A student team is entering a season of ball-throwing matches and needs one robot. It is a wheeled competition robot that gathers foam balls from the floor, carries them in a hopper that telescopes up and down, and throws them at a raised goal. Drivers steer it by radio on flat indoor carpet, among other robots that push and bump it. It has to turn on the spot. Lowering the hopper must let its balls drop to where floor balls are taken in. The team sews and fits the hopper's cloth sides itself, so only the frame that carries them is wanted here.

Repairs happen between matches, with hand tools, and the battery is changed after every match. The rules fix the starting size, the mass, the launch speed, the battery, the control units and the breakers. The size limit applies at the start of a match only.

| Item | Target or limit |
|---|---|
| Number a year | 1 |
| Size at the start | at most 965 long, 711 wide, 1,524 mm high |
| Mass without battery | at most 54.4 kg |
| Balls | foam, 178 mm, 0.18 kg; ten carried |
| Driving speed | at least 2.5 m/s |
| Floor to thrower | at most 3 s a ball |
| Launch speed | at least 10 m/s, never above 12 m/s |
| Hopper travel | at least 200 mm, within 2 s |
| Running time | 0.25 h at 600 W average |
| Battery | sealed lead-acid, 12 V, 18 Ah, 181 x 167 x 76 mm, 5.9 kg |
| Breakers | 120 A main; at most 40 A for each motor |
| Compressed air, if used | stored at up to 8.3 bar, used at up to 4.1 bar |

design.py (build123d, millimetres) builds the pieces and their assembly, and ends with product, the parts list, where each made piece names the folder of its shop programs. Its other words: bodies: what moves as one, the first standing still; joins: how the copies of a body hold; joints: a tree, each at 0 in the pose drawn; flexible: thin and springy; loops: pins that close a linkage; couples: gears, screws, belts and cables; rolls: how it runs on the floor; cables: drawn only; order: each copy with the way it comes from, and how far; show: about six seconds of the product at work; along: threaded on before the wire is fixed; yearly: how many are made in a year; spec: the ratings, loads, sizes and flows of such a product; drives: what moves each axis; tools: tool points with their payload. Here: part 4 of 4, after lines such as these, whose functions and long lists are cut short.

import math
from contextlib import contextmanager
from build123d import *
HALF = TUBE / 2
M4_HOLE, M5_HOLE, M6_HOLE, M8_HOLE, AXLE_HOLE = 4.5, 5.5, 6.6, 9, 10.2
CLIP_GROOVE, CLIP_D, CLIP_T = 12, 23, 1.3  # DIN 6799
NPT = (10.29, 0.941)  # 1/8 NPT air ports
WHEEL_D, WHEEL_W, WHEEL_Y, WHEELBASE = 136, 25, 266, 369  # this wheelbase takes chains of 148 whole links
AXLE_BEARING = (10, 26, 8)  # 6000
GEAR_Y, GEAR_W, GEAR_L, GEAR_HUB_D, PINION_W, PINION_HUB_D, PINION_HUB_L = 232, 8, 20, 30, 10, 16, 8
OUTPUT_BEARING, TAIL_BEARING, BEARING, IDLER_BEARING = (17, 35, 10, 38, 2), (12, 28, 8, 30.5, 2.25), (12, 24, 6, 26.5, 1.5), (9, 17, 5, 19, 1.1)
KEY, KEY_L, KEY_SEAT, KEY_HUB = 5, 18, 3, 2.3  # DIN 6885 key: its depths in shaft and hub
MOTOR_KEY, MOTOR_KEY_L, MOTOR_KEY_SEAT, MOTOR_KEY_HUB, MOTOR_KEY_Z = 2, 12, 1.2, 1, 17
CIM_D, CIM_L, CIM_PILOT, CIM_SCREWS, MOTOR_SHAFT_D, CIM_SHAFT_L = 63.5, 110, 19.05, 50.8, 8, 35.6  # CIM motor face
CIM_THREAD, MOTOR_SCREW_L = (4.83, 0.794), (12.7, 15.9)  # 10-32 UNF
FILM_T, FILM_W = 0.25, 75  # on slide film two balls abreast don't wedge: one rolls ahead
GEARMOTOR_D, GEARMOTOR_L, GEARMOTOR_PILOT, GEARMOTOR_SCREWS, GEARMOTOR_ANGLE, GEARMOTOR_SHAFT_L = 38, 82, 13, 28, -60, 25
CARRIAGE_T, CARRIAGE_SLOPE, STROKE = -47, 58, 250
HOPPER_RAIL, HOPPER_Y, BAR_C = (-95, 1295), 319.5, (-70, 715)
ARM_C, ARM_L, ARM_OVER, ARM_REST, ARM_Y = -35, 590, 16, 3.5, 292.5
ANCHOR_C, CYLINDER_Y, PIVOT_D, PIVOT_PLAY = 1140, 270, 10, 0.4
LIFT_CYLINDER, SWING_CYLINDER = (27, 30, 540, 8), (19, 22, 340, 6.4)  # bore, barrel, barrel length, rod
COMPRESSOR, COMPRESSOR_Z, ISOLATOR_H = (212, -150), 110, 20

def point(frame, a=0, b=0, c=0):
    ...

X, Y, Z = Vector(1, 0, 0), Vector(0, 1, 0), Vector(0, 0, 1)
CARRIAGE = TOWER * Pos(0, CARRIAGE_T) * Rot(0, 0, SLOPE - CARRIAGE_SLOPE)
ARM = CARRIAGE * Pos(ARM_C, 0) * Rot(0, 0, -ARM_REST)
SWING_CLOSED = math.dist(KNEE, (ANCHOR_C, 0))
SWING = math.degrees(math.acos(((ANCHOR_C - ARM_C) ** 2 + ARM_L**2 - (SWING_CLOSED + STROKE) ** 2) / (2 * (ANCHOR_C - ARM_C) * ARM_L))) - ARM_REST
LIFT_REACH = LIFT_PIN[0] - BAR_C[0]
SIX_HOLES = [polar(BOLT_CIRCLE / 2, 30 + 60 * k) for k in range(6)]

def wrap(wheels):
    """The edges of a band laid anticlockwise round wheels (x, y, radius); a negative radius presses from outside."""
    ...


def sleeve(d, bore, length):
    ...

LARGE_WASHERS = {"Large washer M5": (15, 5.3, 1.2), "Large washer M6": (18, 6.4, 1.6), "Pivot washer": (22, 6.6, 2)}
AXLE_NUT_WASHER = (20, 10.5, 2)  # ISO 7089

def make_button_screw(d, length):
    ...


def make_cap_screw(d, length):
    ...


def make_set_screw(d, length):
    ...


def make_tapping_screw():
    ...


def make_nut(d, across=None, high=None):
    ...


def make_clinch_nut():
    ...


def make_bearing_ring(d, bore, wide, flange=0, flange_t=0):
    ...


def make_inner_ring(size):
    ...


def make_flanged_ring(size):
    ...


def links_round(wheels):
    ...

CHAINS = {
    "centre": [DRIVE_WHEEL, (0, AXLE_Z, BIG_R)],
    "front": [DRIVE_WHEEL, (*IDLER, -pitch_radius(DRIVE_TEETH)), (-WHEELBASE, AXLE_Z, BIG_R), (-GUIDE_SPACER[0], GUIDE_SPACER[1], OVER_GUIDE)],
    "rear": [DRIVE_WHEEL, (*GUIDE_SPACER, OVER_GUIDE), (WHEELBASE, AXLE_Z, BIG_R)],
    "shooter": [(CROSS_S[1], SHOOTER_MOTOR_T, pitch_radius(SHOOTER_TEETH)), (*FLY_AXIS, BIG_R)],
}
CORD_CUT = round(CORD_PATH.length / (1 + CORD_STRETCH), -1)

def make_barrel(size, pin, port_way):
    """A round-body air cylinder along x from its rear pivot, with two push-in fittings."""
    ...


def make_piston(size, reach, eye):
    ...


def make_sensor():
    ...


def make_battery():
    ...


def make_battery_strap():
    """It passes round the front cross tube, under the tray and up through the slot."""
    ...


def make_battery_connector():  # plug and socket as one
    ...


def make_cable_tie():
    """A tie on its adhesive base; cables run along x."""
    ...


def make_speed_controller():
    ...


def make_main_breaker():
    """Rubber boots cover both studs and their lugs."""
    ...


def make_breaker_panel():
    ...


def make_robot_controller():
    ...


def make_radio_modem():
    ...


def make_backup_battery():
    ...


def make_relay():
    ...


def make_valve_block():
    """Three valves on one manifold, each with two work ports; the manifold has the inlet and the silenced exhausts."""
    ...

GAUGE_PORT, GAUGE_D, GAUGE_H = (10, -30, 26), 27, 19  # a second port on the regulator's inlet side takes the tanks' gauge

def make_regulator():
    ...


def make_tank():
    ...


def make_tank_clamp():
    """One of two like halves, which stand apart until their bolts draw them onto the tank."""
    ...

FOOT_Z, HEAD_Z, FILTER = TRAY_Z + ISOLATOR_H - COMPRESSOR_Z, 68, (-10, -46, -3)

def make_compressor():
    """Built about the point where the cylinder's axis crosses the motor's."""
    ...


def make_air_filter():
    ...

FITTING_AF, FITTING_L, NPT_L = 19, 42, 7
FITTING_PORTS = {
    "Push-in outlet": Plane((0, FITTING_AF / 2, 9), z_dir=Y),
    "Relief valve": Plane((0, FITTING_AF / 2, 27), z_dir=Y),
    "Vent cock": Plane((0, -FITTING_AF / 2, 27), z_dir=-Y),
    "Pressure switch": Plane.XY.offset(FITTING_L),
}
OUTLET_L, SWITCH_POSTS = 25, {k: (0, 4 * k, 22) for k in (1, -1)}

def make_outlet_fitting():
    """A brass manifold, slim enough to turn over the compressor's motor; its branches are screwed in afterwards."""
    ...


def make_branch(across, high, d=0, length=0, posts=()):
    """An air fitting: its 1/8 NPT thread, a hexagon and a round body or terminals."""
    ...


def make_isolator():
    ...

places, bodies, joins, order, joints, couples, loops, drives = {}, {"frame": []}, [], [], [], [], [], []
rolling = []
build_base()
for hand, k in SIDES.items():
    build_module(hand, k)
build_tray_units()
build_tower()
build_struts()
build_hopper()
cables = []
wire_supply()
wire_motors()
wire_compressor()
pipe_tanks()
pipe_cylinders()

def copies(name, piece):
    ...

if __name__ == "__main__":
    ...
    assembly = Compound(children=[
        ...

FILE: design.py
        *copies("Wheel bearing inner", make_bearing_ring(15.1, AXLE_BEARING[0], AXLE_BEARING[2])),  # Wheel bearing inner
        *copies("Wheel bearing outer", make_bearing_ring(AXLE_BEARING[1], 15.7, AXLE_BEARING[2])),  # Wheel bearing outer
        *copies("Output bearing outer", make_flanged_ring(OUTPUT_BEARING)),  # Output bearing outer
        *copies("Output bearing inner", make_inner_ring(OUTPUT_BEARING)),  # Output bearing inner
        *copies("Tail bearing outer", make_flanged_ring(TAIL_BEARING)),  # Tail bearing outer
        *copies("Tail bearing inner", make_inner_ring(TAIL_BEARING)),  # Tail bearing inner
        *copies("Flanged bearing outer", make_flanged_ring(BEARING)),  # Flanged bearing outer
        *copies("Flanged bearing inner", make_inner_ring(BEARING)),  # Flanged bearing inner
        *copies("Small bearing outer", make_flanged_ring(IDLER_BEARING)),  # Small bearing outer
        *copies("Small bearing inner", make_inner_ring(IDLER_BEARING)),  # Small bearing inner
        *copies("Lift cylinder", make_barrel(LIFT_CYLINDER, M5_HOLE, (0, 0, 1))),  # Lift cylinder
        *copies("Lift cylinder rod", make_piston(LIFT_CYLINDER, LIFT_REACH, False)),  # Lift cylinder rod
        *copies("Arm cylinder", make_barrel(SWING_CYLINDER, PIVOT_D + 0.1, (0, 1, 0))),  # Arm cylinder
        *copies("Arm cylinder rod", make_piston(SWING_CYLINDER, SWING_CLOSED, True)),  # Arm cylinder rod
        *copies("Gear sensor", make_sensor()),  # Gear sensor
        *copies("Air tank", make_tank()),  # Air tank
        *copies("Battery", make_battery()),  # Battery
        *copies("Battery strap", make_battery_strap()),  # Battery strap
        *copies("Battery connector", make_battery_connector()),  # Battery connector
        *copies("Cable tie", make_cable_tie()),  # Cable tie
        *copies("Speed controller", make_speed_controller()),  # Speed controller
        *copies("Main breaker", make_main_breaker()),  # Main breaker
        *copies("Breaker panel", make_breaker_panel()),  # Breaker panel
        *copies("Robot controller", make_robot_controller()),  # Robot controller

        *copies("Radio modem", make_radio_modem()),  # Radio modem
        *copies("Backup battery", make_backup_battery()),  # Backup battery
        *copies("Relay", make_relay()),  # Relay
        *copies("Valve block", make_valve_block()),  # Valve block
        *copies("Regulator", make_regulator()),  # Regulator
        *copies("Storage gauge", make_branch(13, 7, GAUGE_D, GAUGE_H)),  # Storage gauge
        *copies("Tank clamp", make_tank_clamp()),  # Tank clamp
        *copies("Compressor", make_compressor()),  # Compressor
        *copies("Air filter", make_air_filter()),  # Air filter
        *copies("Outlet fitting", make_outlet_fitting()),  # Outlet fitting
        *copies("Push-in outlet", make_branch(13, 8, 11, OUTLET_L)),  # Push-in outlet
        *copies("Relief valve", make_branch(13, 7, 12, 19)),  # Relief valve
        *copies("Vent cock", make_branch(13, 7, 7, 14)),  # Vent cock
        *copies("Pressure switch", make_branch(18, 16, posts=SWITCH_POSTS.values())),  # Pressure switch
        *copies("Isolator", make_isolator()),  # Isolator
        *copies("Thread lock motor screw", make_button_screw(CIM_THREAD[0], MOTOR_SCREW_L[0])),  # Thread lock motor screw
        *copies("Nylon patch motor screw", make_button_screw(CIM_THREAD[0], MOTOR_SCREW_L[1])),  # Nylon patch motor screw
        *copies("Tapping screw", make_tapping_screw()),  # Tapping screw
        *copies("Screw M4x16", make_button_screw(4, 16)),  # Screw M4x16
        *copies("Screw M5x12", make_button_screw(5, 12)),  # Screw M5x12
        *copies("Screw M5x16", make_button_screw(5, 16)),  # Screw M5x16
        *copies("Screw M5x25", make_button_screw(5, 25)),  # Screw M5x25
        *copies("Screw M5x40", make_button_screw(5, 40)),  # Screw M5x40
        *copies("Screw M6x30", make_button_screw(6, 30)),  # Screw M6x30
        *copies("Screw M10x90", make_button_screw(10, 90)),  # Screw M10x90
        *copies("Screw M10x100", make_button_screw(10, 100)),  # Screw M10x100
        *copies("Thread lock screw M4x12", make_button_screw(4, 12)),  # Thread lock screw M4x12
        *copies("Thread lock screw M5x12", make_button_screw(5, 12)),  # Thread lock screw M5x12
        *copies("Thread lock screw M5x30", make_button_screw(5, 30)),  # Thread lock screw M5x30
        *copies("Thread lock screw M5x40", make_button_screw(5, 40)),  # Thread lock screw M5x40
        *copies("Thread lock screw M6x20", make_button_screw(6, 20)),  # Thread lock screw M6x20
        *copies("Thread lock screw M6x25", make_button_screw(6, 25)),  # Thread lock screw M6x25
        *copies("Thread lock screw M6x45", make_button_screw(6, 45)),  # Thread lock screw M6x45
        *copies("Thread lock screw M6x50", make_button_screw(6, 50)),  # Thread lock screw M6x50
        *copies("Thread lock screw M8x40", make_button_screw(8, 40)),  # Thread lock screw M8x40
        *copies("Cap screw M5x40", make_cap_screw(5, 40)),  # Cap screw M5x40
        *copies("Cap screw M5x45", make_cap_screw(5, 45)),  # Cap screw M5x45
        *copies("Cap screw M5x70", make_cap_screw(5, 70)),  # Cap screw M5x70
        *copies("Cap screw M5x110", make_cap_screw(5, 110)),  # Cap screw M5x110
        *copies("Cap screw M6x50", make_cap_screw(6, 50)),  # Cap screw M6x50
        *copies("Cap screw M6x55", make_cap_screw(6, 55)),  # Cap screw M6x55
        *copies("Cap screw M6x60", make_cap_screw(6, 60)),  # Cap screw M6x60
        *copies("Cap screw M6x65", make_cap_screw(6, 65)),  # Cap screw M6x65
        *copies("Cap screw M6x80", make_cap_screw(6, 80)),  # Cap screw M6x80
        *copies("Thread lock cap screw M5x40", make_cap_screw(5, 40)),  # Thread lock cap screw M5x40
        *copies("Thread lock cap screw M6x65", make_cap_screw(6, 65)),  # Thread lock cap screw M6x65
        *copies("Set screw M6x16", make_set_screw(6, 16)),  # Set screw M6x16
        *copies("Thread lock set screw M4x4", make_set_screw(4, 4)),  # Thread lock set screw M4x4
        *copies("Thread lock set screw M6x8", make_set_screw(6, 8)),  # Thread lock set screw M6x8
        *copies("Nut M4", make_nut(4)),  # Nut M4
        *copies("Nut M5", make_nut(5)),  # Nut M5
        *copies("Nut M6", make_nut(6)),  # Nut M6
        *copies("Nut M10", make_nut(10)),  # Nut M10
        *copies("Thin nut M8", make_nut(8, 13, 4)),  # Thin nut M8
        *copies("Clinch nut M5", make_clinch_nut()),  # Clinch nut M5
        *copies("Washer M10", sleeve(*AXLE_NUT_WASHER)),  # Washer M10
        *copies("Large washer M5", sleeve(*LARGE_WASHERS["Large washer M5"])),  # Large washer M5
        *copies("Large washer M6", sleeve(*LARGE_WASHERS["Large washer M6"])),  # Large washer M6
        *copies("Pivot washer", sleeve(*LARGE_WASHERS["Pivot washer"])),  # Pivot washer
    ])


def made(material, finish, *names):
    return {name: {"folder": name.lower().replace(" ", "_"), "material": material, "finish": finish} for name in names}


def bought(what, finish, grams, material, threads=()):
    return {"bought": what, "finish": finish, "grams": grams, "material": material, **({"threads": list(threads)} if threads else {})}


def thread(male, d, pitch, start, end):
    return {"male": male, "d": d, "pitch": pitch, "from": list(start), "to": list(end)}


def face_holes(span, d, pitch):
    return [thread(False, d, pitch, (k * span / 2, 0, 0), (k * span / 2, 0, -10)) for k in (1, -1)]


STANDARDS = {"Screw": "ISO7380", "Thread lock screw": "ISO7380", "Cap screw": "ISO4762", "Thread lock cap screw": "ISO4762",
             "Set screw": "ISO4026", "Thread lock set screw": "ISO4026", "Nut": "ISO10511", "Thin nut": "ISO4035", "Clinch nut": "CLINCH", "Washer": "ISO7089"}
CIM, GEAR_UNIT = "CIM brushed DC motor 12 V 337 W 5310 rpm", "RS-550 brushed DC motor 12 V 250 W with 16:1 planetary gearbox"
LIFT_UNIT, ARM_UNIT = (f"double-acting air cylinder, {size[0]} mm bore, {STROKE} mm stroke, with {extras}"
                       for size, extras in ((LIFT_CYLINDER, "stop tube, extended rod and flow restrictors"), (SWING_CYLINDER, "extended rod and flow restrictors")))
F6003, F6001, F6901, F689 = (f"flanged ball bearing {name}-ZZ {size[0]} x {size[1]} x {size[2]}"
                             for name, size in (("F6003", OUTPUT_BEARING), ("F6001", TAIL_BEARING), ("F6901", BEARING), ("F689", IDLER_BEARING)))
ENCODER_UNIT = "Hall shaft encoder for a CIM motor's face, 5 V, 20 pulses a turn"
HUB_THREAD = [thread(False, 4, 0.7, (0, PINION_HUB_D / 2, PINION_HUB_L / 2), (0, MOTOR_SHAFT_D / 2, PINION_HUB_L / 2))]
BRANCH_THREAD = [thread(True, *NPT, (0, 0, 0), (0, 0, -NPT_L))]
OMNI_UNIT = "aluminium omni wheel 136 mm with 16 rollers"
IDLER_UNIT, FLY_UNIT = "idler sprocket 14 teeth ANSI 25 with ball bearing", "moulded wheel 200 x 36 with solid tyre"

product = {
    "name": "Ball-shooting competition robot (FRC 488 )",
    "yearly": 1,
    "pieces": {
        **made("aluminium 6061-T6", "aluminium", "Base tube", "Cross tube", "Angle bracket", "Side rail", "Wheel arm", "Horn plate", "Gear plate", "Motor plate",
               "Module spacer", "Horn spacer", "Tensioner post", "Tensioner sleeve", "Gearbox spacer", "Standoff", "Wheel hub", "Hub ring", "Centre wheel",
               "Front rail", "Rear rail", "Tower brace", "Hood brace", "Hood bar", "Tie plate", "Head plate", "Roller plate", "Tower foot", "Cylinder plate",
               "Shooter plate", "Flywheel plate", "Hood strip", "Strut rod", "Strut sleeve", "Hopper rail", "Lower bar", "Upper bar", "Hopper arm",
               "Lower guide plate", "Upper guide plate", "Rod lug", "Crush sleeve", "Bar sleeve", "Pilot spacer", "Axle sleeve", "Breaker plate", "Idler shaft", "Centre spacer", "End spacer"),
        **made("aluminium 6061-T6", "black paint", "Long strut", "Lower strut", "Upper strut", "Strut eye", "Strut foot", "Flywheel hub"),
        **made("aluminium 5052-H32", "aluminium", "Back sheet", "Motor bracket"),
        **made("aluminium 7075-T6", "aluminium", "Wheel sprocket", "Slide rod"),
        **made("steel C45", "steel", "Drive sprocket", "Output shaft", "Drive gear", "Roller gear", "Roller shaft", "Flywheel shaft"),
        **made("free-cutting steel 11SMnPb30", "steel", "Axle washer", "Axle collar", "End washer", "Gear ring", "Shaft sleeve", "Arm sleeve", "Knee stud", "Anchor stud"),
        **made("acetal (POM)", "white plastic", "Tensioner arm", "Chain guide", "Guide block", "Arm bush"),
        **made("HDPE", "white plastic", "Pulley", "Inner pulley", "Intake pulley", "Inner intake pulley"),
        **made("PVC", "white plastic", "Middle roller", "Roller plug"),
        **made("PC", "clear", "Tray", "Intake ramp", "Funnel guide", "Hood cheek"),
        **made("aluminium 6061-T6", "aluminium", "Long crush sleeve"),
        **{name: {"bought": f"{STANDARDS[kind]} {size}", "finish": "zinc steel"} for name in places for kind, _, size in [name.rpartition(" ")] if kind in STANDARDS},
        "Tapping screw": {"bought": "TAPPING 4.2x16"},
        "E-clip": {"bought": f"DIN6799 {CLIP_GROOVE}"},
        "Wheel bearing inner": {"bought": "BEARING 6000"},
        "Wheel bearing outer": {"bought": "BEARING 6000"},
        # Liquid thread lock would crack the encoder's case, so the two screws through it lock by a nylon patch.
        **{name: bought(f"button head screw 10-32 UNF x {kind}", "zinc steel", 3, "steel", [thread(True, *CIM_THREAD, (0, 0, 0), (0, 0, -length))])
           for name, kind, length in zip(("Thread lock motor screw", "Nylon patch motor screw"), ("1/2 in with thread lock", "5/8 in with nylon patch"), MOTOR_SCREW_L)},
        "Large washer M5": bought("large washer ISO 7093, 5.3 x 15 x 1.2", "zinc steel", 1.5, "steel"),
        "Large washer M6": bought("large washer ISO 7093, 6.4 x 18 x 1.6", "zinc steel", 3, "steel"),
        "Pivot washer": bought("extra large washer ISO 7094, 6.6 x 22 x 2", "zinc steel", 5, "steel"),
        "Key": bought(f"parallel key DIN 6885 {KEY} x {KEY} x {KEY_L}", "steel", 3.3, "steel"),
        "Motor key": bought(f"parallel key DIN 6885 {MOTOR_KEY} x {MOTOR_KEY} x {MOTOR_KEY_L}", "steel", 0.4, "steel"),
        "Output bearing outer": bought(F6003, "steel", 29, "steel"),
        "Output bearing inner": bought(F6003, "steel", 13, "steel"),
        "Tail bearing outer": bought(F6001, "steel", 17, "steel"),
        "Tail bearing inner": bought(F6001, "steel", 7, "steel"),
        "Flanged bearing outer": bought(F6901, "steel", 9, "steel"),
        "Flanged bearing inner": bought(F6901, "steel", 4, "steel"),
        "Small bearing outer": bought(F689, "steel", 4, "steel"),
        "Small bearing inner": bought(F689, "steel", 2, "steel"),
        "CIM motor": bought(CIM, "black paint", 1255, "steel", face_holes(CIM_SCREWS, *CIM_THREAD)),
        "CIM shaft": bought(CIM, "steel", 15, "steel"),
        "Gearmotor": bought(GEAR_UNIT, "zinc steel", 465, "steel", face_holes(GEARMOTOR_SCREWS, 4, 0.7)),
        "Gearmotor shaft": bought(GEAR_UNIT, "steel", 15, "steel"),
        "Pinion": bought("hardened spur pinion 12 teeth module 1.25, keyed 8 mm bore, hub tapped M4", "steel", 20, "steel", HUB_THREAD),
        "Motor sprocket": bought("sprocket 21 teeth ANSI 25, keyed 8 mm bore, hub tapped M4", "blackened steel", 36, "steel", HUB_THREAD),
        "Encoder case": bought(ENCODER_UNIT, "black plastic", 12, "ABS"),
        "Encoder disc": bought(ENCODER_UNIT, "black plastic", 2, "PA6"),
        "Idler sprocket": bought(IDLER_UNIT, "blackened steel", 24, "steel"),
        "Idler bush": bought(IDLER_UNIT, "steel", 8, "steel"),
        **{f"{name.capitalize()} chain": bought(f"roller chain ANSI 25, 6.35 mm pitch, {links_round(wheels)} links with master link", "blackened steel", round(0.13 * Wire(wrap(wheels)).length), "steel") for name, wheels in CHAINS.items()},
        "Cord": bought(f"polyurethane round belt 6 mm, 85 Shore A, cut to {CORD_CUT:g} mm and welded round the rollers", "#e2401c plastic", 77, "TPU"),
        "Slide film": bought(f"clear self-adhesive FEP slide film {FILM_W} x {FILM_T}", "clear", 18, "PTFE"),
        "Omni wheel": bought(OMNI_UNIT, "aluminium", 330, "aluminium", [thread(False, 5, 0.8, (x, y, WHEEL_W), (x, y, 0)) for x, y in SIX_HOLES]),
        "Omni rollers": bought(OMNI_UNIT, "#4d525a plastic", 100, "TPU"),
        "Tread": bought(f"rough-top rubber tread {WHEEL_W} x 5", "#6f747a rubber", 58, "rubber"),
        "Flywheel": bought(FLY_UNIT, "white plastic", 290, "PA6-GF30"),
        "Flywheel tyre": bought(FLY_UNIT, "#9aa1a8 rubber", 280, "rubber"),
        "Lift cylinder": bought(LIFT_UNIT, "stainless steel", 420, "stainless steel"),
        "Lift cylinder rod": bought(LIFT_UNIT, "chrome", 320, "stainless steel", [thread(True, 8, 1.25, (LIFT_REACH - 30, 0, 0), (LIFT_REACH, 0, 0))]),
        "Arm cylinder": bought(ARM_UNIT, "stainless steel", 190, "stainless steel"),
        "Arm cylinder rod": bought(ARM_UNIT, "chrome", 150, "stainless steel"),
        "Gear sensor": bought("Hall gear-tooth encoder M8, 5 V", "nickel", 12, "brass", [thread(True, 8, 1.25, (0, 0, -30), (0, 0, 0))]),
        "Battery": bought("sealed lead-acid battery 12 V 18 Ah", "#1c1c1e plastic", 5900, "ABS"),
        "Battery strap": {**bought("hook-and-loop cinch strap, nylon webbing 38 mm", "black plastic", 30, "PA6"), "flexible": True},
        "Battery connector": bought("two-pole plug and socket SB50 for 6 AWG", "#c3203c plastic", 70, "PC"),
        "Cable tie": bought("cable tie on an adhesive base", "black plastic", 2, "PA6"),
        "Main breaker": bought("main circuit breaker and stop switch 120 A with stud boots", "#d9d9d6 plastic", 130, "PBT"),
        "Breaker panel": bought("breaker panel 12 V with 40 A, 30 A and 20 A self-resetting breakers and return bar", "#202024 plastic", 450, "PBT"),
        "Speed controller": bought("Victor 884 motor speed controller 12 V 40 A with fan", "#26262a plastic", 115, "ABS"),
        "Relay": bought("Spike H-bridge relay 12 V 20 A", "#28406e plastic", 55, "ABS"),
        "Robot controller": bought("IFI robot controller 12 V 3 W", "#1e1e22 plastic", 320, "ABS"),
        "Radio modem": bought("radio modem 900 MHz with antenna", "#2a2a2e plastic", 160, "ABS"),
        "Backup battery": bought("NiCd backup pack 7.2 V 1.1 Ah in holder", "#2f5fa8 plastic", 190, "ABS"),
        "Compressor": bought("piston air compressor 12 V 130 W 8.3 bar", "#b4b7ba paint", 2150, "aluminium",
                             [thread(False, *NPT, (42, 0, HEAD_Z), (32, 0, HEAD_Z)), thread(False, *NPT, FILTER, (FILTER[0], FILTER[1] + 8, FILTER[2]))]),
        "Air filter": bought("intake filter 1/8 NPT", "white plastic", 8, "PP", [thread(True, *NPT, (0, 0, 0), (0, 0, -7))]),
        "Outlet fitting": bought("brass manifold 1/8 NPT, one male and four female ports", "brass", 85, "brass",
                                 [thread(True, *NPT, (0, 0, 0), (0, 0, -8))] + [thread(False, *NPT, port.origin, port.origin - port.z_dir * (NPT_L + 1)) for port in FITTING_PORTS.values()]),
        "Push-in outlet": bought("push-in connector 1/8 NPT for 6 mm tube", "brass", 10, "brass", BRANCH_THREAD),
        "Relief valve": bought("relief valve 1/8 NPT 8.6 bar", "brass", 15, "brass", BRANCH_THREAD),
        "Vent cock": bought("vent cock 1/8 NPT", "brass", 12, "brass", BRANCH_THREAD),
        "Pressure switch": bought("pressure switch 1/8 NPT, opens at 8.3 bar", "brass", 30, "brass", BRANCH_THREAD),
        "Isolator": bought("rubber vibration mount 18 x 20 with two M5 studs", "black rubber", 14, "rubber",
                           [thread(True, 5, 0.8, (0, 0, 0), (0, 0, -14)), thread(True, 5, 0.8, (0, 0, ISOLATOR_H), (0, 0, ISOLATOR_H + 12))]),
        "Air tank": bought("air tank 0.26 l, 17 bar", "stainless steel", 290, "stainless steel"),
        "Tank clamp": bought("half of a bolted pipe clamp for 50 mm", "black plastic", 14, "PP"),
        "Regulator": bought("air pressure regulator 4.1 bar with a gauge in its knob and a second inlet port 1/8 NPT", "#303034 plastic", 140, "zinc",
                            [thread(False, *NPT, GAUGE_PORT, Vector(GAUGE_PORT) - Z * (NPT_L + 1))]),
        "Storage gauge": bought(f"pressure gauge {GAUGE_D} mm, 0 to 16 bar, 1/8 NPT back entry", "#303034 plastic", 25, "brass", BRANCH_THREAD),
        "Valve block": bought("valve terminal 12 V 3 W with drivers and three spring-centred 5/3 solenoid valves, one closed and two vented in the middle", "#c9cbcc plastic", 330, "aluminium"),
    },
    "bodies": bodies,
    "joins": joins,
    "joints": joints,
    "couples": couples,
    "loops": loops,
    "drives": drives,
    "rolls": {"along": [-1, 0, 0], "wheels": rolling},
    # Ten balls. The hopper's cloth is left off, so they are taken at its lower bar, and half their weight once more on the open arms
    "tools": [{"on": "Lower bar-1", "at": list(point(CARRIAGE, BAR_C[0] + HALF)), "payload_kg": 1.8},
              *({"on": f"Hopper arm-{n}", "at": list(point(ARM, ARM_L / 2, 0, k * ARM_Y)), "payload_kg": 0.45} for n, k in ((1, -1), (2, 1)))],
    "cables": cables,
    "order": order,
    # It drives and picks up with the hopper raised, its lower bar 250 above the floor. Only at a standstill is the hopper lowered, to let its balls drop to the bottom roller.
    "show": [
        {"move": {"roll": 400, "bottom roller": 720}, "seconds": 1.5},
        {"move": {"hopper lift": STROKE, "left hopper arm": SWING, "right hopper arm": SWING}, "seconds": 1.2},
        {"move": {"bottom roller": 2160, "flywheel": 3600}, "seconds": 2, "steady": True},
        {"move": {"left hopper arm": 0, "right hopper arm": 0, "hopper lift": 0}, "seconds": 1.2},
        {"move": {"roll": 0}, "seconds": 1},
    ],
    "spec": {"grams": 59000, "size": [950, 690, 1500], "volts": 12, "watts": 600, "run_hours": 0.25},
}
